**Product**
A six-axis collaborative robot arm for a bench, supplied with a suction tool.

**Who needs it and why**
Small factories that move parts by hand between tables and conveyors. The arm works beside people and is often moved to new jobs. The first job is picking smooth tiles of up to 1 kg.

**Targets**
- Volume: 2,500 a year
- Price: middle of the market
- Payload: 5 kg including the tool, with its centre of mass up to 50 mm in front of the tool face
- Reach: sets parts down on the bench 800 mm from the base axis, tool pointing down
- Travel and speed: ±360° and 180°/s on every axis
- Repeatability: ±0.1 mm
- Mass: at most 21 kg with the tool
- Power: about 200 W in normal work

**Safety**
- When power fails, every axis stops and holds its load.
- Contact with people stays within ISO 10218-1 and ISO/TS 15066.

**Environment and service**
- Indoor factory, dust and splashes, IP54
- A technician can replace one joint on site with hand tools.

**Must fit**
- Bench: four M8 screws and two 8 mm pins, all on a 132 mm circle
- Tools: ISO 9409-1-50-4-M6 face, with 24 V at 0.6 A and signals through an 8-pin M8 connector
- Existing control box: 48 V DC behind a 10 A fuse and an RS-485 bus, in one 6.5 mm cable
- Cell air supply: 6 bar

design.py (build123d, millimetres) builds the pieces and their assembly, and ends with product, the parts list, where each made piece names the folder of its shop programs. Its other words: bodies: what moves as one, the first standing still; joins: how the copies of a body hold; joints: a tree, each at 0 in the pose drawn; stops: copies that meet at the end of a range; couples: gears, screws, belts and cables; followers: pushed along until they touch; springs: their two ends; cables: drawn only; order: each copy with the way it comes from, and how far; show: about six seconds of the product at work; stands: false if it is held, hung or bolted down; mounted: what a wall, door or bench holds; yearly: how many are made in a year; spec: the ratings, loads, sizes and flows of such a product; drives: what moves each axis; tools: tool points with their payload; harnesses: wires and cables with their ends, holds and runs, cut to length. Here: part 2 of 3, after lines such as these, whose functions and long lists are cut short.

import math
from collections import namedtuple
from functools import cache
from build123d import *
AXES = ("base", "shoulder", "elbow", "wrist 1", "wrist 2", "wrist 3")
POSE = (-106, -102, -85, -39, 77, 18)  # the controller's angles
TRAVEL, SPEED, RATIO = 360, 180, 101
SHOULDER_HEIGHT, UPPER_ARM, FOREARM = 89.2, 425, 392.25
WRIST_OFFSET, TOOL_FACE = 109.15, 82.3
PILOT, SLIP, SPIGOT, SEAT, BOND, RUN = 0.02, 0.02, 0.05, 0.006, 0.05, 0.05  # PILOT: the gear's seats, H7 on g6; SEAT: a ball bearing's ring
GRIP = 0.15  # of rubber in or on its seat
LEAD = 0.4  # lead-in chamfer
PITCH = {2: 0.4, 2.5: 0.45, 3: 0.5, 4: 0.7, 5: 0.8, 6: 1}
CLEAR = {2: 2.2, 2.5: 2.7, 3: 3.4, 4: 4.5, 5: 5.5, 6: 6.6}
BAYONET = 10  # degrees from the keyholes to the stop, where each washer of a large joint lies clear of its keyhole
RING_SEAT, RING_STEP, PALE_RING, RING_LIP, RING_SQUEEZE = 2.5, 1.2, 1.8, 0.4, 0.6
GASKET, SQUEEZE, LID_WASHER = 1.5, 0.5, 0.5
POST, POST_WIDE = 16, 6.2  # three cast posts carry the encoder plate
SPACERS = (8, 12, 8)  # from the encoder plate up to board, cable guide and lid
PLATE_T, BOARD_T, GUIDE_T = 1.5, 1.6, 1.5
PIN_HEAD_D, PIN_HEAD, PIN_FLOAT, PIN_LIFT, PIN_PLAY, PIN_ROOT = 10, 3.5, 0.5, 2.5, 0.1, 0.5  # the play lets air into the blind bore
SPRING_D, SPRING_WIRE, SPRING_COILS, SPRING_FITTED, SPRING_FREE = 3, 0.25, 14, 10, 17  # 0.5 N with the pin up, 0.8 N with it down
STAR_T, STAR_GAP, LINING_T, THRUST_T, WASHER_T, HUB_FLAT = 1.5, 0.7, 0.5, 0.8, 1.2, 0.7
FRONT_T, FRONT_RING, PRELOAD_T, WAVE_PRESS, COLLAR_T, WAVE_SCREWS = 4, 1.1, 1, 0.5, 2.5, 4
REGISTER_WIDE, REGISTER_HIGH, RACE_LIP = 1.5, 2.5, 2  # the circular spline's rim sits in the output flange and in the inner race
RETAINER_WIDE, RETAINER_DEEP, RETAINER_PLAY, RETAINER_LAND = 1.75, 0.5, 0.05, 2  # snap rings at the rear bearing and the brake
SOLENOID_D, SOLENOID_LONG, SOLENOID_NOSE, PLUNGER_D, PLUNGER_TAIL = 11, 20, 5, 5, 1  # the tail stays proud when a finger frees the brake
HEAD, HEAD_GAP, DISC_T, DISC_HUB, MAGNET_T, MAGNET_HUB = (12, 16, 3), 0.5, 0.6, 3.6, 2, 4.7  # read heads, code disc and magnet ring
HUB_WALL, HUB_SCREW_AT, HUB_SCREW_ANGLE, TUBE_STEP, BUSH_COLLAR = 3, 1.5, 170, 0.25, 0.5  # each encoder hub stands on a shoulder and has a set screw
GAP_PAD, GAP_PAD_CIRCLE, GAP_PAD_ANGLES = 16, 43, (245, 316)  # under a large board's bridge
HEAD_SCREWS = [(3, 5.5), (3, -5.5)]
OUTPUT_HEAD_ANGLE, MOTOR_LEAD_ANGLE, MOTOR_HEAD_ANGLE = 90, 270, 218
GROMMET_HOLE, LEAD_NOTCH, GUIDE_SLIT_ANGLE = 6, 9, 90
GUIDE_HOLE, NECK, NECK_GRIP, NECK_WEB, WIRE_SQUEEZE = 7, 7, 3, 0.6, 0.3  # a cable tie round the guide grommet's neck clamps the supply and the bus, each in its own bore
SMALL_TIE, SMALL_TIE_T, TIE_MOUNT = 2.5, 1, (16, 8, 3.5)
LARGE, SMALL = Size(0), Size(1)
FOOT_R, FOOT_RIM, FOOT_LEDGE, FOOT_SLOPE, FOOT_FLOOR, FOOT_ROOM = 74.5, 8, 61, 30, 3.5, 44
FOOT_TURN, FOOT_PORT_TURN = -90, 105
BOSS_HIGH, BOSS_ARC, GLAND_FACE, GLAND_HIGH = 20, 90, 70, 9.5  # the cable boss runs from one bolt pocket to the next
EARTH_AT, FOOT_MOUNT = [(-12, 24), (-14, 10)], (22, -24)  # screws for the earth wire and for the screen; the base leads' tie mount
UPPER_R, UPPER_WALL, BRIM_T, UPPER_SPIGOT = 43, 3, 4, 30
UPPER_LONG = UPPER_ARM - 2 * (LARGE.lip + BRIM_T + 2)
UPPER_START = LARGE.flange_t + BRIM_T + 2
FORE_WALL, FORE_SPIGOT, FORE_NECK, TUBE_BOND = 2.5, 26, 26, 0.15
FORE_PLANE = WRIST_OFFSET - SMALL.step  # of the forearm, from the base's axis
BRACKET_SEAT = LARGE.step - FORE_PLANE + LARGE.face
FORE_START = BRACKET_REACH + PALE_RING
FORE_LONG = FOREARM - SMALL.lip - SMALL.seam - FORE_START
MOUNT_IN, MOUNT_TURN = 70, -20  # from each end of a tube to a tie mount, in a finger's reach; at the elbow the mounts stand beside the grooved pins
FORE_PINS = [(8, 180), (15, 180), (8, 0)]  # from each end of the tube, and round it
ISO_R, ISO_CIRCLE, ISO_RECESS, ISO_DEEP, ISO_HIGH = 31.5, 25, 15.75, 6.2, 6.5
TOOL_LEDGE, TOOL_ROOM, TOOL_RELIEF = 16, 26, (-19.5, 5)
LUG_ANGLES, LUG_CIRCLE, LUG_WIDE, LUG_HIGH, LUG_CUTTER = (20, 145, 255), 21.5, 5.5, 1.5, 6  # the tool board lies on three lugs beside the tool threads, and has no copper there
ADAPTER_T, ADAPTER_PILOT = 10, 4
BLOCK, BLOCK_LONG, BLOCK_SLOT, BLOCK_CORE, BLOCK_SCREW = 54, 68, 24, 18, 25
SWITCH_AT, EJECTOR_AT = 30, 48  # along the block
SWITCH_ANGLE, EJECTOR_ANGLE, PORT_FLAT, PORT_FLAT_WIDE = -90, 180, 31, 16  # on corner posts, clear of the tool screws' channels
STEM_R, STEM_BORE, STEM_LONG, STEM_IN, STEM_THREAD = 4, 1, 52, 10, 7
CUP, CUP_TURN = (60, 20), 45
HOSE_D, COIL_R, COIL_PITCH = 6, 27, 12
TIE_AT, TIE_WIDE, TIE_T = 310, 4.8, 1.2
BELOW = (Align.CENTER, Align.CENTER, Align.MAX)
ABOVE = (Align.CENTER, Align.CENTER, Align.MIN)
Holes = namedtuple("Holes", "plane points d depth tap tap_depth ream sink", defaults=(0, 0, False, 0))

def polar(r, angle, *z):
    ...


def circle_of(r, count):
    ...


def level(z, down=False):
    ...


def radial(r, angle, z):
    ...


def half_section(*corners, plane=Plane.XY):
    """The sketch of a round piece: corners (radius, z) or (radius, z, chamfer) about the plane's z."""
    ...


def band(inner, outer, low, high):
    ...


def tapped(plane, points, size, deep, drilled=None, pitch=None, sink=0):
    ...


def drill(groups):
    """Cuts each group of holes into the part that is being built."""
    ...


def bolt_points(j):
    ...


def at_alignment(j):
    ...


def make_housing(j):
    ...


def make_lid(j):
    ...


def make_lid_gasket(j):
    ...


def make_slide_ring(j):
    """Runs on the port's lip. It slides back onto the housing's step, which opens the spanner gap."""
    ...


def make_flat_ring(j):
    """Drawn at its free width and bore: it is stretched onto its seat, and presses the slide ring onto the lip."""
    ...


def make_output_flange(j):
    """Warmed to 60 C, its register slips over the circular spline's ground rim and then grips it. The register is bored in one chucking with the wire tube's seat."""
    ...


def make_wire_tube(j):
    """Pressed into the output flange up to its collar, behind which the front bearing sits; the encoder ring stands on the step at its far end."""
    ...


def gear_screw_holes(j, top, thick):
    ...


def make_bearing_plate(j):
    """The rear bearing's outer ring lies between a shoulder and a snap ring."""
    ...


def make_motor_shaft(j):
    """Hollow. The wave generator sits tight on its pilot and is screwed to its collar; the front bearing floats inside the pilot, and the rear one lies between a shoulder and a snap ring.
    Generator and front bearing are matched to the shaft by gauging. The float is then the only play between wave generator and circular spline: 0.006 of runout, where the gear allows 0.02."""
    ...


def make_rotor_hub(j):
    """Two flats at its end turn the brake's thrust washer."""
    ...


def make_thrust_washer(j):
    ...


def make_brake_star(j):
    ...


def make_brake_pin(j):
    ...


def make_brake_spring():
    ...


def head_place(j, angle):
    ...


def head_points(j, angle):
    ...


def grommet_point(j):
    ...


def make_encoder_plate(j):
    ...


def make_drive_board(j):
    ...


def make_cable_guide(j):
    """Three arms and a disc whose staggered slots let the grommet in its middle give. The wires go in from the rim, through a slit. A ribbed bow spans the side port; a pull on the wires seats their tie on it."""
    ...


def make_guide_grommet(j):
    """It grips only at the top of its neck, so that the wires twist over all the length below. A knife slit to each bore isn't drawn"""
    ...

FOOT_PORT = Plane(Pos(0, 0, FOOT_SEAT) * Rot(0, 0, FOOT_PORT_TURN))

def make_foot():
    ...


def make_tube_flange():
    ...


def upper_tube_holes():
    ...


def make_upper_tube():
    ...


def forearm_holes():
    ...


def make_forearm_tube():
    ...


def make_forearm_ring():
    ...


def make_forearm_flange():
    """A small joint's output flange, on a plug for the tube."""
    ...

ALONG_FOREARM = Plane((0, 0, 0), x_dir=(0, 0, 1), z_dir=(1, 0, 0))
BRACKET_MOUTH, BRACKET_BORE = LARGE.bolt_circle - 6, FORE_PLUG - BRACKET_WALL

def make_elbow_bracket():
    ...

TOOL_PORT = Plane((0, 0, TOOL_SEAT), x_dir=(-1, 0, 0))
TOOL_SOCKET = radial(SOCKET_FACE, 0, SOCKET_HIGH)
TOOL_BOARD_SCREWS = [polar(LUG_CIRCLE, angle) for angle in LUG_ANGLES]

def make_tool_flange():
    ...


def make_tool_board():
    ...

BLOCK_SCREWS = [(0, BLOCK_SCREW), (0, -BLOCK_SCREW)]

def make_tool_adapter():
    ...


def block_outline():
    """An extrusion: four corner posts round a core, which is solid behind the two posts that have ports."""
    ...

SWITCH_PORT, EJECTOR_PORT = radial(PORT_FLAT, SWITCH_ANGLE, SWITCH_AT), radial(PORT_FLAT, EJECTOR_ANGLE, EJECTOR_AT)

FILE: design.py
def block_holes():
    return {"vacuum bore": tapped(level(BLOCK_LONG), [(0, 0)], 2 * STEM_R, STEM_IN + 3, BLOCK_LONG - SWITCH_AT + 4, 1),
            "switch port": tapped(SWITCH_PORT, [(0, 0)], 5, 7, PORT_FLAT), "ejector port": tapped(EJECTOR_PORT, [(0, 0)], 5, 7, PORT_FLAT),
            "block screws": tapped(level(0, down=True), BLOCK_SCREWS, 4, 12)}


def make_tool_block():
    with BuildPart() as block:
        extrude(block_outline(), BLOCK_LONG)
        with Locations(SWITCH_PORT, EJECTOR_PORT):
            Box(PORT_FLAT_WIDE, 20, 10, align=ABOVE, mode=Mode.SUBTRACT)
        drill(block_holes())
    return block.part


def make_suction_stem():
    """M8 x 1 into the block, where a lock nut keeps the cup's angle; M5 into the cup."""
    with BuildPart() as stem:
        revolve(half_section((STEM_BORE, -STEM_IN), (STEM_R, -STEM_IN, 0.6), (STEM_R, STEM_LONG), (2, STEM_LONG), (2, STEM_LONG + 1.6),
                             (2.5, STEM_LONG + 1.6), (2.5, STEM_LONG + 6, 0.5), (STEM_BORE, STEM_LONG + 6)), Axis.Z)
    return stem.part


# ================================================================ bought units, modelled simply
def make_ring(inner, outer, high):
    """Seals, washers, bearing rings and the rotor."""
    with BuildPart() as ring:
        edge = min(0.3, high / 4, (outer - inner) / 4)
        revolve(half_section((inner, 0, edge), (outer, 0, edge), (outer, high, edge), (inner, high, edge)), Axis.Z)
    return ring.part


def make_wave_generator(j):
    with BuildPart() as cam:
        add(make_ring(j.wave_bore, j.gear_pitch - RUN, j.wave_t))
        drill({"threads": Holes(level(j.wave_t), circle_of(j.wave_circle, WAVE_SCREWS), j.wave_screw, j.wave_t)})
    return cam.part


def make_flexspline(j):
    brim = j.brim - j.spline
    web, top = brim + j.brim_t / 2, brim + j.brim_t
    with BuildPart() as hat:
        revolve(half_section((j.gear_pitch, 1.5), (j.gear_pitch + 0.45, 1.5), (j.gear_pitch + 0.45, web), (j.spline_r + 3, web), (j.spline_r + 3, brim), (j.gear - PILOT, brim),
                             (j.gear - PILOT, top, LEAD), (j.spline_r + 3, top), (j.spline_r + 3, web + 0.45), (j.gear_pitch, web + 0.45)), Axis.Z)
        drill(gear_screw_holes(j, top, j.brim_t))
    return hat.part


def make_circular_spline(j):
    with BuildPart() as ring:
        add(make_ring(j.gear_pitch + 0.5, j.spline_r, j.spline_t))
        drill({"screws": Holes(level(j.spline_t), circle_of(j.inner_circle, j.inner_count), CLEAR[j.screw], j.spline_t)})
    return ring.part


def raceway(j, gap):
    r, middle = j.spline_r + 1 + gap, j.race_t / 2
    return [(r, middle - 3), (r + 3, middle), (r, middle + 3)]


def make_inner_race(j):
    """The gear's maker fits the circular spline into its lip without play."""
    with BuildPart() as race:
        revolve(half_section((j.race_bore, 0), (j.spline_r, 0), (j.spline_r, -RACE_LIP), (j.spline_r + 1, -RACE_LIP),
                             *raceway(j, 0), (j.spline_r + 1, j.race_t - 1), (j.race_bore, j.race_t - 1)), Axis.Z)
        drill({"threads": Holes(level(0, down=True), circle_of(j.inner_circle, j.inner_count), j.screw, 8)})
    return race.part


def make_outer_race(j):
    with BuildPart() as race:
        revolve(half_section((j.gear - PILOT, 0, LEAD), (j.spline_r + 1 + RUN, 0), *raceway(j, RUN), (j.spline_r + 1 + RUN, j.race_t), (j.gear - PILOT, j.race_t, LEAD)), Axis.Z)
        drill(gear_screw_holes(j, j.race_t, j.race_t))
    return race.part


def make_stator(j):
    with BuildPart() as stator:
        revolve(band(j.air_gap, j.stator - BOND, 0, j.stack_t), Axis.Z)
        with Locations((0, 0, -j.turns)):
            add(make_ring(j.air_gap + 0.5, j.stator - 2.5, j.stack_t + 2 * j.turns))
    return stator.part


def make_wave_washer(inner, outer, strip, fitted, waves):
    """Drawn a little into what it presses on."""
    with BuildPart() as washer:
        loft([Rot(0, 0, a) * Pos(0, 0, (fitted + WAVE_PRESS - strip) / 2 * math.sin(math.radians(waves * a))) * band(inner, outer, -strip / 2, strip / 2) for a in range(0, 360, 10)])
    return washer.part


def make_brake_washer(j):
    return make_wave_washer(j.hub + 0.2, j.hub + 0.2 + j.washer_wide, j.washer_strip, WASHER_T, j.waves)


def make_preload_washer(j):
    return make_wave_washer(j.front_bearing - 0.1 - j.preload_wide, j.front_bearing - 0.1, j.preload_strip, PRELOAD_T, j.waves)


def make_snap_ring(inner, outer, thick):
    with BuildPart() as ring:
        revolve(band(inner, outer, 0, thick), Axis.Z, 335)
    return ring.part


def make_shaft_retainer(j):
    return make_snap_ring(j.shaft - RETAINER_DEEP, j.shaft - RETAINER_DEEP + RETAINER_WIDE, j.retainer_t)


def make_bore_retainer(j):
    return make_snap_ring(j.rear_bearing + RETAINER_DEEP - RETAINER_WIDE, j.rear_bearing + RETAINER_DEEP, j.retainer_t)


def hub_screw(bore):
    return radial(bore + HUB_WALL, HUB_SCREW_ANGLE, HUB_SCREW_AT)


def make_code_disc(bore, outer, high, thick):
    """An encoder's disc or magnet ring on its hub."""
    with BuildPart() as disc:
        revolve(half_section((bore, 0), (bore + HUB_WALL, 0), (bore + HUB_WALL, high - thick), (outer, high - thick), (outer, high), (bore, high, 0.3)), Axis.Z)
        drill({"set screw": Holes(hub_screw(bore), [(0, 0)], 2, HUB_WALL + 1)})
    return disc.part


def make_set_screw(d, long):
    with BuildPart() as screw:
        revolve(half_section((0, -long), (d / 2, -long, 0.12 * d), (d / 2, 0), (0, 0)), Axis.Z)
        with BuildSketch():
            RegularPolygon(0.225 * d, 6, major_radius=False)
        extrude(amount=-0.6 * d, mode=Mode.SUBTRACT)
    return screw.part


def make_gap_pad():
    with BuildPart() as pad:
        Box(GAP_PAD, GAP_PAD, SPACERS[0] + 0.4, align=ABOVE)
    return pad.part


def make_read_head():
    with BuildPart() as head:
        Box(*HEAD, align=ABOVE)
        drill({"screws": Holes(level(HEAD[2]), HEAD_SCREWS, 2, HEAD[2])})
    return head.part


def make_solenoid():
    r, bore, pole, stop = SOLENOID_D / 2, PLUNGER_D / 2 + RUN, SOLENOID_LONG / 4, SOLENOID_LONG - 1
    with BuildPart() as body:
        revolve(half_section((1.05, -6), (2.5, -6), (2.5, 0), (r, 0), (r, SOLENOID_LONG, 0.5), (1.05, SOLENOID_LONG), (1.05, stop), (bore, stop), (bore, pole), (1.05, pole)), Axis.Z)
    return body.part


def make_plunger():
    tip, pole, back, tail = PIN_FLOAT + PIN_HEAD - POST - PLATE_T, SOLENOID_LONG / 4, SOLENOID_LONG - 1 - PIN_LIFT, SOLENOID_LONG + PLUNGER_TAIL
    with BuildPart() as plunger:
        revolve(half_section((0, tip), (1, tip), (1, pole), (PLUNGER_D / 2, pole), (PLUNGER_D / 2, back), (1, back), (1, tail), (0, tail)), Axis.Z)
    return plunger.part


def make_bush(bore, outer, long, collar, thick=1):
    """Its collar lies on z = 0."""
    with BuildPart() as bush:
        revolve(half_section((bore, -long, 0.3), (outer, -long, 0.3), (outer, 0), (collar, 0), (collar, thick), (bore, thick, 0.3)), Axis.Z)
    return bush.part


def make_grommet(bore, grip):
    r = GROMMET_HOLE / 2
    with BuildPart() as grommet:
        revolve(half_section((bore / 2, -1, 0.5), (r + 0.8, -1, 0.4), (r + 0.8, 0), (r, 0), (r, grip), (r + 0.8, grip), (r + 0.8, grip + 1, 0.4), (bore / 2, grip + 1, 0.5)), Axis.Z)
    return grommet.part


def make_guide_tie():
    r = GUIDE_HOLE / 2 + 0.3 - GRIP
    with BuildPart() as tie:
        revolve(band(r, r + SMALL_TIE_T, -SMALL_TIE / 2, SMALL_TIE / 2), Axis.Z)
        with Locations((0, -r - 2.2)):
            Box(4.5, 3.5, SMALL_TIE + 2)
    return tie.part


def make_tie_mount():
    """The wires lie along x on its bridge, and the tie passes under them."""
    with BuildPart() as mount:
        Box(*TIE_MOUNT, align=ABOVE)
        with Locations((0, 0, 1)):
            Box(SMALL_TIE + 1, TIE_MOUNT[1], SMALL_TIE_T + 0.3, align=ABOVE, mode=Mode.SUBTRACT)
    return mount.part


def make_spacer(long):
    with BuildPart() as spacer:
        with BuildSketch():
            RegularPolygon(2.75, 6, major_radius=False, rotation=30)
        extrude(amount=long)
        Cylinder(1.5, 5.5, align=BELOW)
        drill({"thread": Holes(level(long), [(0, 0)], 3, 6)})
    return spacer.part


def make_screw(kind, d, long):
    """ISO4762 cap, ISO7380 button, ISO10642 countersunk or ISO4017 hexagon."""
    r, head = d / 2, {2: 1.9, 2.5: 2.25, 3: 2.75, 4: 3.5, 6: 5, 8: 6.5}[d]
    top, shape = {"ISO4762": (d, [(r, 0), (head, 0), (head, d, 0.1 * d)]), "ISO7380": (0.55 * d, [(r, 0), (0.95 * d, 0), (0.9 * d, 0.22 * d), (0.45 * d, 0.55 * d)]),
                  "ISO10642": (0, [(r, -0.62 * d), (1.12 * d, 0)]), "ISO4017": (0, [(r, 0)])}[kind]
    with BuildPart() as screw:
        revolve(half_section((0, -long), (r, -long, 0.12 * d), *shape, (0, top)), Axis.Z)
        with BuildSketch(level(top)):
            RegularPolygon({"ISO4017": head, "ISO4762": 0.4 * d}.get(kind, 0.31 * d), 6, major_radius=False)
        if kind == "ISO4017":
            extrude(amount={3: 2, 4: 2.8}[d])
        else:
            extrude(amount=-0.4 * d, mode=Mode.SUBTRACT)
    return screw.part


def make_port_bolt(j):
    """A hexagon screw with its captive washer, whose underside is z = 0. Only the small series passes the keyholes."""
    with BuildPart() as bolt:
        with Locations((0, 0, j.bolt_washer)):
            add(make_screw("ISO4017", j.screw, j.bolt_long))
        Cylinder(j.bolt_washer_d / 2, j.bolt_washer, align=ABOVE)
    return bolt.part


def make_nut(d, flats, high):
    with BuildPart() as nut:
        with BuildSketch():
            RegularPolygon(flats / 2, 6, major_radius=False)
            Circle(d / 2, mode=Mode.SUBTRACT)
        extrude(amount=high)
    return nut.part


def make_dowel(d, long):
    with BuildPart() as dowel:
        revolve(half_section((0, 0), (d / 2, 0, 0.1 * d), (d / 2, long, 0.1 * d), (0, long)), Axis.Z)
    return dowel.part


def make_gland():
    with BuildPart() as gland:
        revolve(half_section((0, -8), (6, -8), (6, 5.5), (8.4, 5.5), (8.4, 16), (6, 22), (0, 22)), Axis.Z)
        with BuildSketch():
            RegularPolygon(7.5, 6, major_radius=False, rotation=30)
        extrude(amount=3.5)
        Hole(3.25)
    return gland.part


def make_tool_socket():
    with BuildPart() as socket:
        revolve(half_section((0, -7), (4, -7), (4, 0), (5, 0), (5, 2), (4, 2), (4, 9), (0, 9)), Axis.Z)
    return socket.part


def make_tool_plug():
    """Angled; its cable leaves toward the tool."""
    with BuildPart() as plug:
        revolve(half_section((0, 6), (4, 6), (4, 0), (5, 0), (5, 8), (4.5, 8), (4.5, 17, 1.5), (0, 17)), Axis.Z)
        with Locations(Plane((0, 0, 12), z_dir=(-1, 0, 0))):
            Cone(3.6, 3, 20, align=ABOVE)
    return plug.part


def make_vacuum_switch():
    with BuildPart() as switch:
        revolve(half_section((0, 0), (1, 0), (1, -5), (2.5, -5), (2.5, 0), (5.5, 0), (5.5, 16, 1), (0, 16)), Axis.Z)
    return switch.part


def make_ejector():
    with BuildPart() as ejector:
        revolve(half_section((1, -5), (2.5, -5), (2.5, 0), (6.5, 0), (6.5, 20, 1), (5, 20), (5, 26), (1, 26)), Axis.Z)
    return ejector.part


def make_hose_tie():
    with BuildPart() as tie:
        for grown, mode in ((TIE_T, Mode.ADD), (0, Mode.SUBTRACT)):
            tube, hose, apart = UPPER_R + grown, HOSE_D / 2 + grown, UPPER_R + HOSE_D / 2
            angle = math.degrees(math.acos((tube - hose) / apart))
            on_tube, on_hose = ([Vector(x, 0) + polar(r, side * angle) for side in (1, -1)] for x, r in ((0, tube), (apart, hose)))
            with BuildSketch():
                with BuildLine():
                    ThreePointArc(on_tube[0], (-tube, 0), on_tube[1])
                    ThreePointArc(on_hose[0], (apart + hose, 0), on_hose[1])
                    for ends in zip(on_tube, on_hose):
                        Line(*ends)
                make_face()
            extrude(amount=TIE_WIDE / 2, both=True, mode=mode)
        with Locations((0, UPPER_R + 3)):
            Box(6, 5, TIE_WIDE + 3)
    return tie.part


def make_suction_cup():
    with BuildPart() as cup:
        Cylinder(5, 8, align=ABOVE)
        for z, long, wide in ((8, 10.5, 10), (13, 22, 14), (16, *CUP), (23, *CUP)):
            with BuildSketch(level(z)):
                SlotOverall(long, wide)
        loft(ruled=True)
        with BuildSketch(level(23)):
            SlotOverall(CUP[0] - 2, CUP[1] - 2)
        extrude(amount=-4, taper=45, mode=Mode.SUBTRACT)
        drill({"thread": Holes(level(0, down=True), [(0, 0)], 2.5, 23, 5, 7.5)})
    return cup.part


# ================================================================ where each piece stands
SIZES = (LARGE,) * 3 + (SMALL,) * 3
FLIP = Rot(180, 0, 0)


def turned(angle):
    return Rot(0, 0, angle)


def raised(z):
    return Pos(0, 0, z)


def next_joint(j):
    """From a joint's frame to that of the joint whose output flange sits in its port."""
    return j.port.location * raised(-j.face)


FOOT = turned(FOOT_TURN)
BASE = raised(SHOULDER_HEIGHT) * turned(POSE[0] - 90)
SHOULDER = BASE * next_joint(LARGE) * turned(POSE[1] - 90)
ELBOW = SHOULDER * Pos(UPPER_ARM, 0, 0) * turned(180)
BRACKET = SHOULDER * Pos(UPPER_ARM, 0, FORE_PLANE - LARGE.step) * turned(POSE[2])
WRIST_1 = BRACKET * Pos(FOREARM, 0, 0) * Rot(0, 180, 0)
WRIST_2 = WRIST_1 * turned(90 - POSE[3]) * next_joint(SMALL).inverse()
WRIST_3 = WRIST_2 * turned(180 - POSE[4]) * next_joint(SMALL).inverse()
FLANGE = WRIST_3 * turned(180 - POSE[5]) * raised(-TOOL_FACE)
FORE_TUBE = BRACKET * ALONG_FOREARM.location * raised(FORE_START)
TOOL = FLANGE * FLIP
TOOL_BLOCK = TOOL * raised(ADAPTER_T)
GLAND = FOOT * radial(GLAND_FACE, 180, GLAND_HIGH).location
HOUSINGS = (BASE, SHOULDER, ELBOW, WRIST_1, WRIST_2, WRIST_3)
PORTS = [frame * j.port.location for frame, j in zip(HOUSINGS, SIZES)]
OUTPUTS = (FOOT * FOOT_PORT.location, PORTS[0], BRACKET * raised(BRACKET_SEAT), PORTS[4], PORTS[5], FLANGE * TOOL_PORT.location)
UPPER_TUBE = PORTS[1] * raised(UPPER_START)
HOSE_TIE = PORTS[1] * raised(TIE_AT - LARGE.seat)
SEAMS = {LARGE: OUTPUTS[:3], SMALL: (*OUTPUTS[3:], PORTS[3])}  # the last is the forearm's, which doesn't turn


def copies(frames, piece, *places):
    return [frame * place * piece for frame in frames for place in places or [Pos()]]


def in_housings(j, piece, *places):
    return copies([frame for frame, size in zip(HOUSINGS, SIZES) if size is j], piece, *places)


def on_outputs(j, piece, *places):
    return copies(SEAMS[j][:3], piece, *places)


def in_all(piece, places):
    """A piece that both sizes share; places(j) lists where it stands in one joint."""
    return [frame * place * piece for frame, j in zip(HOUSINGS, SIZES) for place in places(j)]


def at_points(points, z, turn=Pos()):
    return [Pos(*p, z) * turn for p in points]


def on_posts(j, *levels):
    return [turned(a) * Pos(j.post_circle, 0, z) for z in levels for a in j.post_angles]


def at_brake(j, z):
    return [Pos(polar(j.pin_circle, j.pin_angle, z))]


def at_disc(j):
    return raised(j.disc + DISC_HUB) * FLIP


def at_magnet(j):
    return raised(j.tube_top - MAGNET_HUB)


def at_grommet(j):
    return Pos(*grommet_point(j), j.encoders)


def on_wall(tube, bore, z):
    """A tie mount inside a tube, on the side of the lid that its wires go to."""
    return tube * radial(math.sqrt(bore ** 2 - TIE_MOUNT[1] ** 2 / 4), 180, z).location * FLIP


MOUNTS = [FOOT * Pos(*FOOT_MOUNT, FOOT_FLOOR) * turned(200), *(on_wall(UPPER_TUBE, UPPER_R - UPPER_WALL, z) for z in (MOUNT_IN, UPPER_LONG - MOUNT_IN)),
          on_wall(FORE_TUBE * turned(MOUNT_TURN), BRACKET_BORE, FORE_SPIGOT / 2), on_wall(FORE_TUBE * turned(MOUNT_TURN), SMALL.radius - FORE_WALL, MOUNT_IN + FORE_SPIGOT),
          on_wall(FORE_TUBE, SMALL.radius - FORE_WALL, FORE_LONG - MOUNT_IN)]
PIN_PLACES = [tube * h.plane.location for tube, holes in ((FORE_TUBE, forearm_holes()), (UPPER_TUBE, upper_tube_holes())) for h in holes.values()]

if __name__ == "__main__":
    L, S = LARGE, SMALL
    assembly = Compound(children=[
        FOOT * make_foot(),  # Foot-1
        GLAND * make_gland(),  # Cable gland-1
        *copies([FOOT], make_screw("ISO4762", 3, 4), *at_points(EARTH_AT, FOOT_FLOOR + 0.8)),  # Earth screw
        *copies(PORTS[1:3], make_tube_flange()),  # Tube flange
        *copies(PORTS[1:3], make_screw("ISO4762", 4, 16), *at_points(bolt_points(L), L.flange_t + BRIM_T)),  # Tube screw
        UPPER_TUBE * make_upper_tube(),  # Upper tube-1
        BRACKET * make_elbow_bracket(),  # Elbow bracket-1
        FORE_TUBE * raised(-PALE_RING) * make_forearm_ring(),  # Forearm ring-1
        FORE_TUBE * make_forearm_tube(),  # Forearm tube-1
        *copies(PIN_PLACES, make_dowel(3, 8), raised(-8.05)),  # Grooved pin
        PORTS[3] * make_forearm_flange(),  # Forearm flange-1
        *in_housings(L, make_housing(L)),  # Large housing
        *in_housings(L, make_lid(L)),  # Large lid
        *in_housings(L, make_lid_gasket(L), raised(GASKET / 2 - SQUEEZE) * L.rim_plane.location * raised(-GASKET / 2)),  # Large lid gasket
        *copies(SEAMS[L], make_slide_ring(L), raised(L.flange_t)),  # Large slide ring
        *copies(SEAMS[L], make_flat_ring(L), raised(L.flange_t + PALE_RING)),  # Large flat ring
        *copies(SEAMS[L], make_port_bolt(L), *at_points(bolt_points(L), L.flange_t)),  # Large port bolt
        *copies(SEAMS[L] + tuple(PORTS[1:3]), make_screw("ISO7380", L.alignment, 2 * L.screw), at_alignment(L)),  # Large alignment screw
        *copies(SEAMS[L] + tuple(PORTS[1:3]), make_dowel(L.dowel, 2 * L.dowel + 2), Pos(L.bolt_circle, 0, -L.dowel - 1)),  # Large dowel
        *on_outputs(L, make_output_flange(L)),  # Large output flange
        *on_outputs(L, make_screw("ISO10642", L.screw, L.inner_long), *at_points(circle_of(L.inner_circle, L.inner_count), 0, FLIP)),  # Large flange screw
        *on_outputs(L, make_wire_tube(L)),  # Large wire tube
        *on_outputs(L, make_bush(L.grommet_bore, L.tube_bore + GRIP, 4, L.tube), FLIP),  # Large tube grommet
        *on_outputs(L, make_circular_spline(L), raised(L.flange_t)),  # Large circular spline
        *on_outputs(L, make_inner_race(L), raised(L.race - L.face)),  # Large inner race
        *in_housings(L, make_outer_race(L), raised(L.race)),  # Large outer race
        *in_housings(L, make_flexspline(L), raised(L.spline)),  # Large flexspline
        *in_housings(L, make_wave_generator(L), raised(L.nose)),  # Large wave generator
        *in_housings(L, make_screw("ISO4762", L.wave_screw, L.wave_long), *at_points(circle_of(L.wave_circle, WAVE_SCREWS), L.nose + L.wave_t + COLLAR_T)),  # Large wave screw
        *in_housings(L, make_preload_washer(L), raised(L.nose + FRONT_T + PRELOAD_T / 2)),  # Large preload washer
        *in_housings(L, make_screw("ISO7380", L.screw, L.outer_long), *at_points(circle_of(L.outer_circle, L.outer_count), L.race, FLIP)),  # Large gear screw
        *in_housings(L, make_bearing_plate(L), raised(L.plate)),  # Large bearing plate
        *in_housings(L, make_motor_shaft(L), raised(L.nose)),  # Large motor shaft
        *in_housings(L, make_ring(L.tube, L.tube + FRONT_RING, FRONT_T), raised(L.nose)),  # Large front bearing inner
        *in_housings(L, make_ring(L.tube + FRONT_RING + RUN, L.front_bearing, FRONT_T), raised(L.nose)),  # Large front bearing outer
        *in_housings(L, make_ring(L.shaft, L.shaft + L.ring_t, L.bearing_t), raised(L.rear)),  # Large rear bearing inner
        *in_housings(L, make_ring(L.shaft + L.ring_t + RUN, L.rear_bearing, L.bearing_t), raised(L.rear)),  # Large rear bearing outer
        *in_housings(L, make_bore_retainer(L), raised(L.rear - L.retainer_t)),  # Large bore retainer
        *in_housings(L, make_shaft_retainer(L), raised(L.rear + L.bearing_t)),  # Large shaft retainer
        *in_housings(L, make_ring(L.shaft - GRIP, L.seal + GRIP, L.seal_t), raised(L.shelf - L.seal_t)),  # Large shaft seal
        *in_housings(L, make_stator(L), raised(L.stack)),  # Large stator
        *in_housings(L, make_ring(L.hub, L.air_gap - 0.5, L.stack_t), raised(L.stack)),  # Large rotor
        *in_housings(L, make_rotor_hub(L), raised(L.stack)),  # Large rotor hub
        *in_housings(L, make_ring(L.hub + RUN, L.air_gap - 1.5, LINING_T), raised(L.star - LINING_T), raised(L.star + STAR_T)),  # Large brake lining
        *in_housings(L, make_thrust_washer(L), raised(L.thrust)),  # Large thrust washer
        *in_housings(L, make_brake_washer(L), raised(L.clip - WASHER_T / 2)),  # Large wave washer
        *in_housings(L, make_brake_star(L), raised(L.star) * turned(L.pin_angle)),  # Large brake star
        *in_housings(L, make_snap_ring(L.hub - RETAINER_DEEP, L.hub + L.washer_wide, L.retainer_t), raised(L.clip)),  # Large snap ring
        *in_housings(L, make_code_disc(L.shaft - 0.5, L.code_disc, DISC_HUB, DISC_T), at_disc(L)),  # Large encoder disc
        *in_housings(L, make_encoder_plate(L), raised(L.encoders)),  # Large encoder plate
        *in_housings(L, make_bush(L.tube + 0.15, L.tube + 1.04, PLATE_T, L.tube + 3, BUSH_COLLAR), raised(L.encoders + PLATE_T)),  # Large tube bush
        *in_housings(L, make_grommet(L.motor_bundle, PLATE_T), at_grommet(L)),  # Large plate grommet
        *in_housings(L, make_code_disc(L.tube - TUBE_STEP, L.code_disc, MAGNET_HUB, MAGNET_T), at_magnet(L)),  # Large encoder ring
        *in_housings(L, make_gap_pad(), *[turned(a) * Pos(GAP_PAD_CIRCLE, 0, L.encoders + PLATE_T) for a in GAP_PAD_ANGLES]),  # Large gap pad
        *in_housings(L, make_brake_pin(L), *at_brake(L, L.deck + PIN_FLOAT)),  # Large brake pin
        *in_housings(L, make_drive_board(L), raised(L.board)),  # Large drive board
        *in_housings(L, make_cable_guide(L), raised(L.guide)),  # Large cable guide
        *in_housings(L, make_guide_grommet(L), raised(L.guide)),  # Large guide grommet
        *in_housings(S, make_housing(S)),  # Small housing
        *in_housings(S, make_lid(S)),  # Small lid
        *in_housings(S, make_lid_gasket(S), raised(GASKET / 2 - SQUEEZE) * S.rim_plane.location * raised(-GASKET / 2)),  # Small lid gasket
        *copies(SEAMS[S], make_slide_ring(S), raised(S.flange_t)),  # Small slide ring
        *copies(SEAMS[S], make_flat_ring(S), raised(S.flange_t + PALE_RING)),  # Small flat ring
        *copies(SEAMS[S], make_port_bolt(S), *at_points(bolt_points(S), S.flange_t)),  # Small port bolt
        *copies(SEAMS[S], make_screw("ISO7380", S.alignment, 2 * S.screw), at_alignment(S)),  # Small alignment screw
        *copies(SEAMS[S], make_dowel(S.dowel, 2 * S.dowel + 2), Pos(S.bolt_circle, 0, -S.dowel - 1)),  # Small dowel
        *on_outputs(S, make_output_flange(S)),  # Small output flange
        *on_outputs(S, make_screw("ISO10642", S.screw, S.inner_long), *at_points(circle_of(S.inner_circle, S.inner_count), 0, FLIP)),  # Small flange screw
        *on_outputs(S, make_wire_tube(S)),  # Small wire tube
        *on_outputs(S, make_bush(S.grommet_bore, S.tube_bore + GRIP, 4, S.tube), FLIP),  # Small tube grommet
        *on_outputs(S, make_circular_spline(S), raised(S.flange_t)),  # Small circular spline
        *on_outputs(S, make_inner_race(S), raised(S.race - S.face)),  # Small inner race
        *in_housings(S, make_outer_race(S), raised(S.race)),  # Small outer race
        *in_housings(S, make_flexspline(S), raised(S.spline)),  # Small flexspline
        *in_housings(S, make_wave_generator(S), raised(S.nose)),  # Small wave generator
        *in_housings(S, make_screw("ISO4762", S.wave_screw, S.wave_long), *at_points(circle_of(S.wave_circle, WAVE_SCREWS), S.nose + S.wave_t + COLLAR_T)),  # Small wave screw
        *in_housings(S, make_preload_washer(S), raised(S.nose + FRONT_T + PRELOAD_T / 2)),  # Small preload washer
        *in_housings(S, make_screw("ISO7380", S.screw, S.outer_long), *at_points(circle_of(S.outer_circle, S.outer_count), S.race, FLIP)),  # Small gear screw
        *in_housings(S, make_bearing_plate(S), raised(S.plate)),  # Small bearing plate
        *in_housings(S, make_motor_shaft(S), raised(S.nose)),  # Small motor shaft
        *in_housings(S, make_ring(S.tube, S.tube + FRONT_RING, FRONT_T), raised(S.nose)),  # Small front bearing inner
        *in_housings(S, make_ring(S.tube + FRONT_RING + RUN, S.front_bearing, FRONT_T), raised(S.nose)),  # Small front bearing outer
        *in_housings(S, make_ring(S.shaft, S.shaft + S.ring_t, S.bearing_t), raised(S.rear)),  # Small rear bearing inner
        *in_housings(S, make_ring(S.shaft + S.ring_t + RUN, S.rear_bearing, S.bearing_t), raised(S.rear)),  # Small rear bearing outer
        *in_housings(S, make_bore_retainer(S), raised(S.rear - S.retainer_t)),  # Small bore retainer
        *in_housings(S, make_shaft_retainer(S), raised(S.rear + S.bearing_t)),  # Small shaft retainer
        *in_housings(S, make_ring(S.shaft - GRIP, S.seal + GRIP, S.seal_t), raised(S.shelf - S.seal_t)),  # Small shaft seal
        *in_housings(S, make_stator(S), raised(S.stack)),  # Small stator
        *in_housings(S, make_ring(S.hub, S.air_gap - 0.5, S.stack_t), raised(S.stack)),  # Small rotor
        *in_housings(S, make_rotor_hub(S), raised(S.stack)),  # Small rotor hub
        *in_housings(S, make_ring(S.hub + RUN, S.air_gap - 1.5, LINING_T), raised(S.star - LINING_T), raised(S.star + STAR_T)),  # Small brake lining
        *in_housings(S, make_thrust_washer(S), raised(S.thrust)),  # Small thrust washer
        *in_housings(S, make_brake_washer(S), raised(S.clip - WASHER_T / 2)),  # Small wave washer
        *in_housings(S, make_brake_star(S), raised(S.star) * turned(S.pin_angle)),  # Small brake star
        *in_housings(S, make_snap_ring(S.hub - RETAINER_DEEP, S.hub + S.washer_wide, S.retainer_t), raised(S.clip)),  # Small snap ring
        *in_housings(S, make_code_disc(S.shaft - 0.5, S.code_disc, DISC_HUB, DISC_T), at_disc(S)),  # Small encoder disc
        *in_housings(S, make_encoder_plate(S), raised(S.encoders)),  # Small encoder plate

        *in_housings(S, make_bush(S.tube + 0.15, S.tube + 1.04, PLATE_T, S.tube + 3, BUSH_COLLAR), raised(S.encoders + PLATE_T)),  # Small tube bush
        *in_housings(S, make_grommet(S.motor_bundle, PLATE_T), at_grommet(S)),  # Small plate grommet
        *in_housings(S, make_code_disc(S.tube - TUBE_STEP, S.code_disc, MAGNET_HUB, MAGNET_T), at_magnet(S)),  # Small encoder ring
        *in_housings(S, make_brake_pin(S), *at_brake(S, S.deck + PIN_FLOAT)),  # Small brake pin
        *in_housings(S, make_drive_board(S), raised(S.board)),  # Small drive board
        *in_housings(S, make_cable_guide(S), raised(S.guide)),  # Small cable guide
        *in_housings(S, make_guide_grommet(S), raised(S.guide)),  # Small guide grommet
        *in_all(make_guide_tie(), lambda j: [raised(j.clamp)]),  # Guide tie
        *copies(MOUNTS, make_tie_mount()),  # Tie mount
        *in_all(make_set_screw(2, HUB_WALL), lambda j: [at_disc(j) * hub_screw(j.shaft - 0.5 - SLIP).location, at_magnet(j) * hub_screw(j.tube - TUBE_STEP - PILOT).location]),  # Hub screw
        *in_all(make_brake_spring(), lambda j: at_brake(j, j.spring)),  # Brake spring
        *in_all(make_solenoid(), lambda j: at_brake(j, j.encoders + PLATE_T)),  # Solenoid
        *in_all(make_nut(SOLENOID_NOSE, 8, 4.7), lambda j: [at_brake(j, j.encoders)[0] * turned(j.pin_angle + 30) * FLIP]),  # Solenoid nut
        *in_all(make_plunger(), lambda j: at_brake(j, j.encoders + PLATE_T)),  # Solenoid plunger
        *in_all(make_read_head(), lambda j: [raised(j.encoders - HEAD[2]) * head_place(j, MOTOR_HEAD_ANGLE)]),  # Motor read head
        *in_all(make_read_head(), lambda j: [raised(j.encoders + PLATE_T) * head_place(j, OUTPUT_HEAD_ANGLE)]),  # Output read head
        *in_all(make_screw("ISO4762", 2, 4), lambda j: at_points(head_points(j, MOTOR_HEAD_ANGLE), j.encoders + PLATE_T)
                + at_points(head_points(j, OUTPUT_HEAD_ANGLE), j.encoders, FLIP)),  # Read head screw
        *in_all(make_spacer(SPACERS[0]), lambda j: on_posts(j, j.encoders + PLATE_T, j.guide + GUIDE_T)),  # Short spacer
        *in_all(make_spacer(SPACERS[1]), lambda j: on_posts(j, j.board + BOARD_T)),  # Middle spacer
        *in_all(make_ring(1.6, 3.5, LID_WASHER), lambda j: on_posts(j, j.lid_seat + j.lid_wall)),  # Lid washer
        *in_all(make_screw("ISO7380", 3, 6), lambda j: on_posts(j, j.lid_seat + j.lid_wall + LID_WASHER)),  # Lid screw
        FLANGE * make_tool_flange(),  # Tool flange-1
        FLANGE * raised(TOOL_LEDGE) * make_tool_board(),  # Tool board-1
        *copies([FLANGE], make_screw("ISO4762", 2.5, 6), *at_points(TOOL_BOARD_SCREWS, TOOL_LEDGE + BOARD_T)),  # Tool board screw
        FLANGE * TOOL_SOCKET.location * make_tool_socket(),  # Tool socket-1
        FLANGE * TOOL_SOCKET.location * raised(3) * make_tool_plug(),  # Tool plug-1
        TOOL * make_tool_adapter(),  # Tool adapter-1
        TOOL * Pos(ISO_CIRCLE, 0, -6) * make_dowel(6, 12),  # Tool dowel-1
        *copies([TOOL], make_screw("ISO4762", 6, 12), *at_points(circle_of(ISO_CIRCLE, 4), ADAPTER_T - 6.2)),  # Tool screw
        *copies([TOOL], make_screw("ISO10642", 4, 20), *at_points(BLOCK_SCREWS, 0, FLIP)),  # Block screw
        TOOL_BLOCK * make_tool_block(),  # Tool block-1
        TOOL_BLOCK * SWITCH_PORT.location * make_vacuum_switch(),  # Vacuum switch-1
        TOOL_BLOCK * EJECTOR_PORT.location * make_ejector(),  # Ejector-1
        TOOL_BLOCK * raised(BLOCK_LONG) * make_suction_stem(),  # Suction stem-1
        TOOL_BLOCK * raised(BLOCK_LONG) * make_nut(2 * STEM_R, 13, 4),  # Stem nut-1
        TOOL_BLOCK * raised(BLOCK_LONG + STEM_LONG) * turned(CUP_TURN) * make_suction_cup(),  # Suction cup-1
        HOSE_TIE * make_hose_tie(),  # Hose tie-1
    ])


# ================================================================ the product
GREY, BLUE, BRIGHT = "#717275 paint", "#93bfd8 plastic", "aluminium"
ALUMINIUM = "aluminium 6061-T6"
LINKS = ("foot", "base housing", "upper arm", "forearm", "wrist 2 housing", "wrist 3 housing", "tool flange")
HOUSING_LINK, OUTPUT_LINK = (1, 2, 2, 3, 4, 5), (0, 1, 3, 4, 5, 6)  # base and shoulder stand on their own outputs


def point(frame, *p):
    return [round(v, 4) for v in (frame * Pos(*p)).position]


def way(frame, *v):
    return [round(c, 7) for c in (frame * Pos(*v)).position - frame.position]


def one(k, piece):
    """The copy of a piece in joint k; a name in small letters takes the joint's size in front."""
    return several(k, piece, 1)[0]


def several(k, piece, count):
    name, first = (f"{'Large' if k < 3 else 'Small'} {piece}", k if k < 3 else k - 3) if piece.islower() else (piece, k)
    return [f"{name}-{first * count + n + 1}" for n in range(count)]


def made(name, material, finish, **more):
    return {name: {"folder": name.lower().replace(" ", "_"), "material": material, "finish": finish, **more}}


def bought(what, material, finish, grams=None, **more):
    return {"bought": what, "material": material, "finish": finish, **({"grams": grams} if grams else {}), **more}


def thread(d, start, end, points=((0, 0),), male=False, pitch=None):
    return [{"male": male, "d": d, "pitch": pitch or PITCH[d], "from": [*p, start], "to": [*p, end]} for p in points]


def hub_thread(bore):
    return [{"male": False, "d": 2, "pitch": PITCH[2], "from": point(hub_screw(bore).location, 0, 0, 0), "to": point(hub_screw(bore).location, 0, 0, -HUB_WALL)}]


def joint_pieces(j):
    pick, n = (lambda large, small: large if j is LARGE else small), j.name
    gear = f"strain wave reducer unit, hat type, size {pick(25, 14)}, 200 and 202 teeth, centred on its sealed crossed roller bearing"
    motor = f"frameless servo motor 48 V, {pick('85 x 23, 1.4 Nm 10 A, peak 2.8 Nm 20 A', '50 x 14, 0.25 Nm 2.2 A, peak 0.6 Nm 5 A')}"
    front = bought(f"ball bearing {pick(6705, 6701)}-2RS {2 * j.tube:g} x {2 * j.front_bearing} x {FRONT_T}", "bearing steel 100Cr6", "steel", pick(3.5, 1.5))
    rear = pick(bought("ball bearing 6806-2RS 30 x 42 x 7", "bearing steel 100Cr6", "steel", 13), {"bought": "BEARING 6803"})
    steel, rubber = ("alloy steel 42CrMo4", "steel"), ("rubber NBR", "black rubber")
    return {
        **made(f"{n} housing", "aluminium A380", GREY), **made(f"{n} lid", "ABS", BLUE), **made(f"{n} lid gasket", "foam", "black rubber"),
        **made(f"{n} slide ring", "PTFE", "#e4e4e0 plastic"), **made(f"{n} flat ring", *rubber),
        **made(f"{n} output flange", "aluminium 7075-T6", BRIGHT), **made(f"{n} wire tube", "stainless steel 304", "stainless steel"),
        **made(f"{n} bearing plate", ALUMINIUM, BRIGHT), **made(f"{n} motor shaft", *steel), **made(f"{n} rotor hub", "steel C45", "steel"),
        **made(f"{n} brake star", pick("alloy steel 42CrMo4", "spring steel"), "blackened steel"), **made(f"{n} encoder plate", "aluminium 5052-H32", BRIGHT),
        **made(f"{n} drive board", "FR4", "black plastic"), **made(f"{n} cable guide", "acetal (POM)", "white plastic"), **made(f"{n} guide grommet", *rubber),
        **made(f"{n} thrust washer", "spring steel", "blackened steel"), **made(f"{n} brake pin", "stainless steel 420", "stainless steel"),
        f"{n} port bolt": bought(f"hexagon screw M{j.screw} x {j.bolt_long}, 10.9, ordered with a captive washer of the small series, ISO 10673 type S, {j.bolt_washer_d} x {j.bolt_washer}",
                                 "bolt steel 23MnB4", "zinc steel", threads=thread(j.screw, 0, j.bolt_washer - j.bolt_long, male=True)),
        f"{n} alignment screw": {"bought": f"ISO7380 M{j.alignment}x{2 * j.screw}", "finish": "stainless steel"},
        f"{n} dowel": {"bought": f"ISO2338 {j.dowel}x{2 * j.dowel + 2}"},
        f"{n} flange screw": {"bought": f"ISO10642 M{j.screw}x{j.inner_long}"},
        f"{n} gear screw": {"bought": f"ISO7380 M{j.screw}x{j.outer_long}"},
        f"{n} circular spline": bought(gear, *steel, pick(150, 38)),
        f"{n} flexspline": bought(gear, *steel, pick(105, 37)),
        f"{n} wave generator": bought(gear, *steel, pick(135, 22), threads=thread(j.wave_screw, j.wave_t, 0, circle_of(j.wave_circle, WAVE_SCREWS))),
        f"{n} wave screw": {"bought": f"ISO4762 M{j.wave_screw}x{j.wave_long}"},
        f"{n} inner race": bought(gear, "bearing steel 100Cr6", "steel", pick(375, 110), threads=thread(j.screw, 0, 8, circle_of(j.inner_circle, j.inner_count))),
        f"{n} outer race": bought(gear, "bearing steel 100Cr6", "blackened steel", pick(515, 175)),
        f"{n} front bearing inner": front, f"{n} front bearing outer": front, f"{n} rear bearing inner": rear, f"{n} rear bearing outer": rear,
        f"{n} shaft seal": bought(f"lip seal G {2 * j.shaft:g} x {2 * j.seal:g} x {j.seal_t}", *rubber),
        f"{n} stator": bought(motor, "electrical steel M270-35A", "copper", pick(760, 135)),
        f"{n} rotor": bought(motor, "steel C45", "blackened steel", pick(160, 30)),
        f"{n} wave washer": bought(f"wave spring washer for a {2 * j.hub} shaft, {j.washer_free} free, {j.clutch_force} N at {WASHER_T}", "spring steel", "blackened steel", flexible=True),
        f"{n} brake lining": bought(f"dry friction disc {2 * j.hub} x {2 * j.air_gap - 3} x {LINING_T}, friction 0.35", "phenolic laminate", "#5a4632 plastic"),
        f"{n} bore retainer": bought(f"flat snap ring for a {2 * j.rear_bearing} bore, {j.retainer_t} thick", "spring steel", "blackened steel", flexible=True),
        f"{n} shaft retainer": bought(f"flat snap ring for a {2 * j.shaft:g} shaft, {j.retainer_t} thick", "spring steel", "blackened steel", flexible=True),
        f"{n} preload washer": bought(f"wave spring washer for a {2 * j.front_bearing} bore, {pick(25, 10)} N at {PRELOAD_T}", "spring steel", "blackened steel", flexible=True),
        f"{n} snap ring": bought(f"wide flat snap ring for a {2 * j.hub} shaft, {j.retainer_t} thick", "spring steel", "blackened steel", flexible=True),
        f"{n} encoder disc": bought(f"reflective code disc {2 * j.code_disc} with set-screw hub, 1000 lines", ALUMINIUM, "chrome", pick(8, 3), threads=hub_thread(j.shaft - 0.5)),
        f"{n} encoder ring": bought(f"absolute magnetic encoder ring {2 * j.code_disc} with set-screw hub", "stainless steel 430", "blackened steel", pick(38, 14), threads=hub_thread(j.tube - TUBE_STEP)),
        f"{n} tube bush": bought(f"flanged plain bush {2 * j.tube:g} x {2 * j.tube + 2:g}", "acetal (POM)", "#d8cfa0 plastic"),
        f"{n} tube grommet": bought(f"open tube-end grommet {2 * j.tube_bore}", *rubber),
        f"{n} plate grommet": bought(f"slit grommet {j.motor_bundle} x {GROMMET_HOLE} x {PLATE_T}", *rubber),
    }


# 48 V for 50 ms (29 W, 1100 ampere-turns) starts the plunger with 1.9 N against the spring's 0.5; chopped to 0.1 A (0.8 W) it holds with over 3 N against 0.8.
SOLENOID, SOLENOID_OHMS = "tubular push solenoid 11 x 20, 80 ohm, 1.5 W continuous, 48 V pulse, 2.5 mm stroke", 80
PIECES = {
    **made("Foot", ALUMINIUM, BRIGHT), **made("Tube flange", ALUMINIUM, BRIGHT), **made("Upper tube", "aluminium 6063-T6", BRIGHT),
    **made("Elbow bracket", "aluminium A356", GREY), **made("Forearm ring", "PTFE", "#e4e4e0 plastic"), **made("Forearm tube", "aluminium 6063-T6", BRIGHT),
    **made("Forearm flange", "aluminium 7075-T6", BRIGHT), **joint_pieces(LARGE), **joint_pieces(SMALL),
    **made("Brake spring", "stainless steel 304", "stainless steel"),
    **made("Tool flange", ALUMINIUM, BRIGHT), **made("Tool board", "FR4", "black plastic"), **made("Tool adapter", ALUMINIUM, BRIGHT),
    **made("Tool block", "aluminium 6063-T6", BRIGHT, threads=thread(2 * STEM_R, BLOCK_LONG, BLOCK_LONG - STEM_IN - 3, pitch=1)),
    **made("Suction stem", "alloy steel 42CrMo4", "blackened steel",
           threads=thread(2 * STEM_R, STEM_THREAD, -STEM_IN, male=True, pitch=1) + thread(5, STEM_LONG + 1.6, STEM_LONG + 6, male=True)),
    "Cable gland": {"bought": "GLAND M12", "finish": "black plastic"}, "Earth screw": {"bought": "ISO4762 M3x4"}, "Tube screw": {"bought": "ISO4762 M4x16", "finish": "stainless steel"},
    "Grooved pin": bought("grooved pin ISO 8740 3 x 8", "stainless steel 303", "stainless steel"),
    "Hub screw": {"bought": "ISO4026 M2x3"}, "Large gap pad": bought(f"self-adhesive thermal gap pad {GAP_PAD} x {GAP_PAD} x 9, 5 W/mK", "silicone", "grey rubber"),
    "Solenoid": bought(SOLENOID, "mild steel S235", "zinc steel", 8, threads=thread(5, 0, -6, male=True, pitch=0.5)),
    "Solenoid plunger": bought(SOLENOID, "mild steel S235", "steel", 2),
    "Motor read head": bought("optical incremental encoder head 3.3 V, with lead", "PBT-GF30", "black plastic", 2, threads=thread(2, HEAD[2], 0, HEAD_SCREWS)),
    "Output read head": bought("magnetic absolute encoder head 3.3 V, SSI, with lead", "PBT-GF30", "green plastic", 2, threads=thread(2, 0, HEAD[2], HEAD_SCREWS)),
    "Read head screw": {"bought": "ISO4762 M2x4"}, "Solenoid nut": {"bought": "ISO4032 M5x0.5"}, "Stem nut": {"bought": "ISO4035 M8x1"},
    "Lid washer": {"bought": "NYLON M3"}, "Lid screw": {"bought": "ISO7380 M3x6", "finish": "stainless steel"},
    **{f"{name} spacer": bought(f"hexagon spacer M3 x {long}, male and female", "brass C360", "nickel", threads=thread(3, 0, -5.5, male=True) + thread(3, long, long - 6))
       for name, long in zip(("Short", "Middle"), SPACERS)},
    "Tool board screw": {"bought": "ISO4762 M2.5x6"}, "Tool dowel": {"bought": "ISO2338 6x12"}, "Tool screw": {"bought": "ISO4762 M6x12"}, "Block screw": {"bought": "ISO10642 M4x20"},
    "Tool socket": bought("M8 8-pin panel connector 30 V 1.5 A, with O-ring and leads", "brass C360", "nickel", 5, threads=thread(8, 0, -7, male=True, pitch=0.5) + thread(8, 3, 9, male=True, pitch=1)),
    "Tool plug": bought("M8 8-pin angled cable plug", "brass C360", "nickel", 9, threads=thread(8, 0, 6, pitch=1)),
    "Vacuum switch": bought("vacuum switch M5, 24 V PNP, with lead", "stainless steel 304", "stainless steel", 9, threads=thread(5, 0, -5, male=True)),
    "Ejector": bought("in-line vacuum ejector M5, 6 mm push-in, 6 bar", ALUMINIUM, BRIGHT, 10, threads=thread(5, 0, -5, male=True)),
    "Guide tie": bought(f"cable tie {SMALL_TIE} x 100, heat-stabilised", "PA6", "black plastic", flexible=True),
    "Tie mount": bought(f"cable tie mount {TIE_MOUNT[0]} x {TIE_MOUNT[1]}, for bonding", "PA6", "white plastic"),
    "Hose tie": bought(f"cable tie {TIE_WIDE} x 360", "PA6", "black plastic", flexible=True),
    "Suction cup": bought("oval suction cup 60 x 20 with M5 fitting", "rubber NBR", "#3d3560 rubber", 16, threads=thread(5, 0, 7.5)),
}

# ---------------------------------------------------------------- bodies, joins and joints
ON_HOUSING = {"housing": 1, "lid": 1, "lid gasket": 1, "slide ring": 1, "flat ring": 1, "outer race": 1, "flexspline": 1, "bearing plate": 1, "rear bearing outer": 1, "shaft seal": 1,
              "stator": 1, "encoder plate": 1, "tube bush": 1, "plate grommet": 1, "drive board": 1, "cable guide": 1, "guide grommet": 1, "Guide tie": 1, "Brake spring": 1, "Solenoid": 1, "Solenoid nut": 1,
              "Motor read head": 1, "Output read head": 1, "Read head screw": 4, "bore retainer": 1, "Short spacer": 6, "Middle spacer": 3, "Lid washer": 3, "Lid screw": 3}
ON_OUTPUT = {"output flange": 1, "wire tube": 1, "tube grommet": 1, "circular spline": 1, "inner race": 1, "front bearing inner": 1, "encoder ring": 1, "port bolt": 10, "dowel": 1, "alignment screw": 1}
ON_ROTOR = ("motor shaft", "wave generator", "preload washer", "front bearing outer", "rear bearing inner", "shaft retainer", "rotor hub", "rotor", "thrust washer", "wave washer", "snap ring", "encoder disc")
JOINT_JOINS = (("stator", "housing", "glue"), ("rotor", "rotor hub", "glue"), ("rotor hub", "motor shaft", "glue"),
               ("front bearing outer", "motor shaft", "press"),  # a push fit that the preload washer can shift
               ("front bearing inner", "wire tube", "press"), ("rear bearing inner", "motor shaft", "press"),
               ("rear bearing outer", "bearing plate", "press"), ("shaft seal", "bearing plate", "press"), ("wire tube", "output flange", "press"),
               ("circular spline", "output flange", "press"), ("wave generator", "motor shaft", "press"), ("guide grommet", "cable guide", "press"), ("Guide tie", "guide grommet", "tie"),
               ("tube grommet", "wire tube", "press"), ("snap ring", "rotor hub", "snap"), ("shaft retainer", "motor shaft", "snap"), ("bore retainer", "bearing plate", "snap"),
               ("tube bush", "encoder plate", "press"), ("flat ring", "housing", "press"), ("flat ring", "slide ring", "press"), ("lid gasket", "lid", "glue"))
FIXED_SEAM = 6  # the forearm's flange takes the seventh set of seam pieces
GROOVED_PINS, TUBE_SCREWS = several(0, "Grooved pin", len(PIN_PLACES)), several(0, "Tube screw", 20)
FOREARM_PINS, UPPER_ARM_PINS = GROOVED_PINS[:2 * len(FORE_PINS)], GROOVED_PINS[2 * len(FORE_PINS):]
TIE_MOUNTS, EARTH_SCREWS = several(0, "Tie mount", len(MOUNTS)), several(0, "Earth screw", len(EARTH_AT))

bodies = dict(zip(LINKS, (
    ["Foot-1", "Cable gland-1", *EARTH_SCREWS, TIE_MOUNTS[0]], [],
    ["Upper tube-1", "Tube flange-1", "Tube flange-2", "Large dowel-4", "Large dowel-5", "Large alignment screw-4", "Large alignment screw-5", "Hose tie-1", *TUBE_SCREWS, *UPPER_ARM_PINS, *TIE_MOUNTS[1:3]],
    ["Elbow bracket-1", "Forearm ring-1", "Forearm tube-1", "Forearm flange-1", *FOREARM_PINS, *TIE_MOUNTS[3:], *several(FIXED_SEAM, "port bolt", 10),
     *(one(FIXED_SEAM, piece) for piece in ("dowel", "alignment screw", "slide ring", "flat ring"))],
    [], [],
    ["Tool flange-1", "Tool board-1", *several(0, "Tool board screw", len(LUG_ANGLES)), "Tool socket-1", "Tool plug-1", "Tool adapter-1", "Tool dowel-1", *several(0, "Tool screw", 4),
     *several(0, "Block screw", 2), "Tool block-1", "Vacuum switch-1", "Ejector-1", "Suction stem-1", "Stem nut-1", "Suction cup-1"])))
joins = [["Upper tube-1", "Tube flange-1", "glue"], ["Upper tube-1", "Tube flange-2", "glue"], ["Forearm tube-1", "Elbow bracket-1", "glue"], ["Forearm tube-1", "Forearm flange-1", "glue"],
         *([pin, "Forearm tube-1" if pin in FOREARM_PINS else "Upper tube-1", "press"] for pin in GROOVED_PINS),
         *([mount, host, "glue"] for mount, host in zip(TIE_MOUNTS, ("Foot-1", "Upper tube-1", "Upper tube-1", "Elbow bracket-1", "Forearm tube-1", "Forearm tube-1"))),
         ["Tool dowel-1", "Tool adapter-1", "press"], ["Hose tie-1", "Upper tube-1", "tie"],
         ["Small flat ring-4", "Forearm flange-1", "press"], ["Small flat ring-4", "Small slide ring-4", "press"],
         *([f"Large dowel-{n + 1}", host, "press"] for n, host in enumerate(("Foot-1", "Large housing-1", "Elbow bracket-1", "Large housing-2", "Large housing-3"))),  # m6 in H7, drawn at size
         *([f"Small dowel-{n + 1}", host, "press"] for n, host in enumerate(("Small housing-2", "Small housing-3", "Tool flange-1", "Small housing-1")))]
joints, couples, drives, followers, springs, stops = [], [], [], [], [], []
for k, (axis, frame, j) in enumerate(zip(AXES, HOUSINGS, SIZES)):
    sense = 1 if HOUSING_LINK[k] > OUTPUT_LINK[k] else -1
    joints.append({"name": axis, "type": "hinge", "on": LINKS[k], "moves": LINKS[k + 1], "at": point(frame, 0, 0, j.race + j.race_t / 2), "axis": way(frame, 0, 0, 1 if j is LARGE else -1),
                   "range": [-TRAVEL - POSE[k], TRAVEL - POSE[k]]})  # the controller's; the wrist meets the shoulder once the elbow is folded about 165
    couples.append({"follows": f"{axis} rotor", "drive": axis, "ratio": -sense * RATIO, "between": [one(k, "wave generator"), one(k, "circular spline" if sense < 0 else "flexspline")], "unit": True})
    drives.append({"joint": axis, "by": [one(k, "stator"), one(k, "rotor")], "rated": j.rated, "peak": j.peak, "speed": SPEED, "brake": True})
for k, (axis, frame, j) in enumerate(zip(AXES, HOUSINGS, SIZES)):
    link, pin = LINKS[HOUSING_LINK[k]], frame * at_brake(j, j.spring + SPRING_FITTED)[0]
    rotor, star, brake, plunger = (f"{axis} {name}" for name in ("rotor", "brake star", "brake pin", "plunger"))
    bodies[link] += [copy for piece, count in {**ON_HOUSING, "gear screw": j.outer_count}.items() for copy in several(k, piece, count)]
    bodies[LINKS[OUTPUT_LINK[k]]] += [copy for piece, count in {**ON_OUTPUT, "flange screw": j.inner_count}.items() for copy in several(k, piece, count)]
    disc_screw, ring_screw = several(k, "Hub screw", 2)
    pads = several(k, "gap pad", len(GAP_PAD_ANGLES)) if j is LARGE else []
    bodies[link] += pads
    bodies[LINKS[OUTPUT_LINK[k]]].append(ring_screw)
    bodies[rotor] = [one(k, piece) for piece in ON_ROTOR] + several(k, "wave screw", WAVE_SCREWS) + several(k, "brake lining", 2) + [disc_screw]
    bodies[star], bodies[brake], bodies[plunger] = [one(k, "brake star")], [one(k, "brake pin")], [one(k, "Solenoid plunger")]
    joins += [[one(k, a), one(k, b), how] for a, b, how in JOINT_JOINS] + [[pad, one(k, "encoder plate"), "glue"] for pad in pads]
    joints.append({"name": rotor, "type": "hinge", "on": link, "moves": rotor, "at": point(frame, 0, 0, j.rear + j.bearing_t / 2), "axis": joints[k]["axis"]})
    # the star slips on the rotor when it strikes the pin at speed
    joints.append({**joints[-1], "name": star, "on": rotor, "moves": star, "at": point(frame, 0, 0, j.star + STAR_T / 2), "holds_by": [several(k, "brake lining", 2)[1], one(k, "brake star")]})
    # drawn released: the solenoid holds the pin down; without power the spring lifts its head into the star
    joints.append({"name": brake, "type": "slide", "on": link, "moves": brake, "at": point(pin, 0, 0, 0), "axis": way(frame, 0, 0, 1), "range": [0, PIN_LIFT]})
    joints.append({**joints[-1], "name": plunger, "moves": plunger})
    followers.append({"joint": brake, "between": [one(k, "brake pin"), one(k, "Solenoid plunger")], "toward": 1})
    springs.append({"copy": one(k, "Brake spring"), "from": [link, point(pin, 0, 0, -SPRING_FITTED)], "to": [brake, point(pin, 0, 0, 0)]})
    stops += [{"joint": plunger, "at": end, "between": [one(k, "Solenoid plunger"), one(k, "Solenoid")]} for end in (0, PIN_LIFT)]


# ---------------------------------------------------------------- order of assembly
def put(what, frame=None, side=1, travel=120):
    """One step: the copies come in along the frame's z, from that side."""
    return {"put": [what] if isinstance(what, str) else what, **({"from": way(frame, 0, 0, side), "travel": travel} if frame is not None else {})}


def bayonet(what, seam, side):
    """The bolt heads pass the keyholes, and the piece is turned to the stop."""
    return {**put(what, seam, side, 40), "turn": {"at": point(seam, 0, 0, 0), "axis": way(seam, 0, 0, 1), "angle": -side * BAYONET}}


def group(name, *steps):
    return {"group": name, "steps": list(steps)}


def port_steps(k):
    seam = (*OUTPUTS, PORTS[3])[k]
    return [put(one(k, "dowel"), seam, 1, 20), put(several(k, "port bolt", 10), seam, 1, 20)]


def lock(j, n):
    """The alignment screw of the nth seam of that size; the upper tube's flanges are the large size's last two."""
    return put(f"{j.name} alignment screw-{n}", (*SEAMS[j], *PORTS[1:3])[n - 1] * at_alignment(j), 1, 20)


def pin_steps(pins):
    return [put(pin, place, 1, 20) for pin, place in zip(GROOVED_PINS, PIN_PLACES) if pin in pins]


def mount_step(n, end):
    """In through an open end of the tube, and then onto its wall."""
    return {"put": [TIE_MOUNTS[n]], "path": [way(MOUNTS[n], 0, 0, 20), way(MOUNTS[n], 120 * end, 0, 0)]}


def joint_steps(k):
    j, frame, axis = SIZES[k], HOUSINGS[k], AXES[k]
    first = lambda piece: put(one(k, piece))
    front = lambda piece, count=1: put(several(k, piece, count), frame, -1)
    back = lambda piece, count=1: put(several(k, piece, count), frame, 1)
    bearing = lambda inner, outer, side=-1: put([one(k, inner), one(k, outer)], frame, side)
    aside = lambda name, side, *steps: [group(f"{axis} {name}", *steps), put(f"@{axis} {name}", frame, side)]
    short, screws, linings, hub_screws = several(k, "Short spacer", 6), several(k, "Read head screw", 4), several(k, "brake lining", 2), several(k, "Hub screw", 2)
    set_screw = lambda n, hub: put(hub_screws[n], frame * hub * hub_screw(0).location, 1, 40)  # tightened later, over the low side of the rim
    return [
        first("housing"), back("stator"),
        *aside("input", -1, first("bearing plate"), bearing("rear bearing inner", "rear bearing outer"), front("bore retainer")),
        put([one(k, piece) for piece in ("flexspline", "outer race", "inner race", "circular spline")], frame, -1), front("gear screw", j.outer_count),
        # The wave generator is turned slowly as it enters the flexspline's toothed mouth; a sleeve through the stator backs the rear bearing's inner ring.
        *aside("shaft", -1, first("motor shaft"), front("wave generator"), back("wave screw", WAVE_SCREWS), front("preload washer")), back("shaft retainer"), back("shaft seal"),
        *aside("output", -1, first("output flange"), back("wire tube"), bearing("front bearing inner", "front bearing outer", 1), front("tube grommet")),
        front("flange screw", j.inner_count),
        *aside("pin set", 1, first("brake pin"), front("Brake spring")),
        *aside("rotor set", 1, first("rotor hub"), front("rotor"), put(linings[0], frame), back("brake star"), put(linings[1], frame), back("thrust washer"), back("wave washer"), back("snap ring")),
        *aside("disc set", 1, first("encoder disc"), set_screw(0, at_disc(j))),
        *aside("encoder set", 1, first("encoder plate"), back("tube bush"), back("plate grommet"), front("Motor read head"), put(screws[:2], frame),
               back("Output read head"), put(screws[2:], frame, -1), put([one(k, "Solenoid"), one(k, "Solenoid plunger")], frame), front("Solenoid nut")),
        put(short[:3], frame), *aside("ring set", 1, first("encoder ring"), set_screw(1, at_magnet(j))), *([back("gap pad", len(GAP_PAD_ANGLES))] if j is LARGE else []),
        back("drive board"), back("Middle spacer", 3), back("cable guide"), back("guide grommet"), {**first("Guide tie"), "in_place": "tied"}, put(short[3:], frame),
        front("flat ring"), front("slide ring")]  # both wait further back on the housing until the port bolts are tight


def tube_screw_steps(end):
    """Five from each side, in beside the tube and then down."""
    return [{"put": several(2 * end + n, "Tube screw", 5), "path": [way(PORTS[1 + end], 0, 0, 25), way(PORTS[1 + end], 0, side * 90, 0)]} for n, side in enumerate((1, -1))]


def lid_steps(k):
    """The gasket is self-adhesive, and is stuck into the lid first."""
    return [group(f"{AXES[k]} lid", put(one(k, "lid")), put(one(k, "lid gasket"), HOUSINGS[k], -1, 60)), put(f"@{AXES[k]} lid", HOUSINGS[k], 1, 60),
            *(put(several(k, piece, 3), HOUSINGS[k], 1, 20) for piece in ("Lid washer", "Lid screw"))]
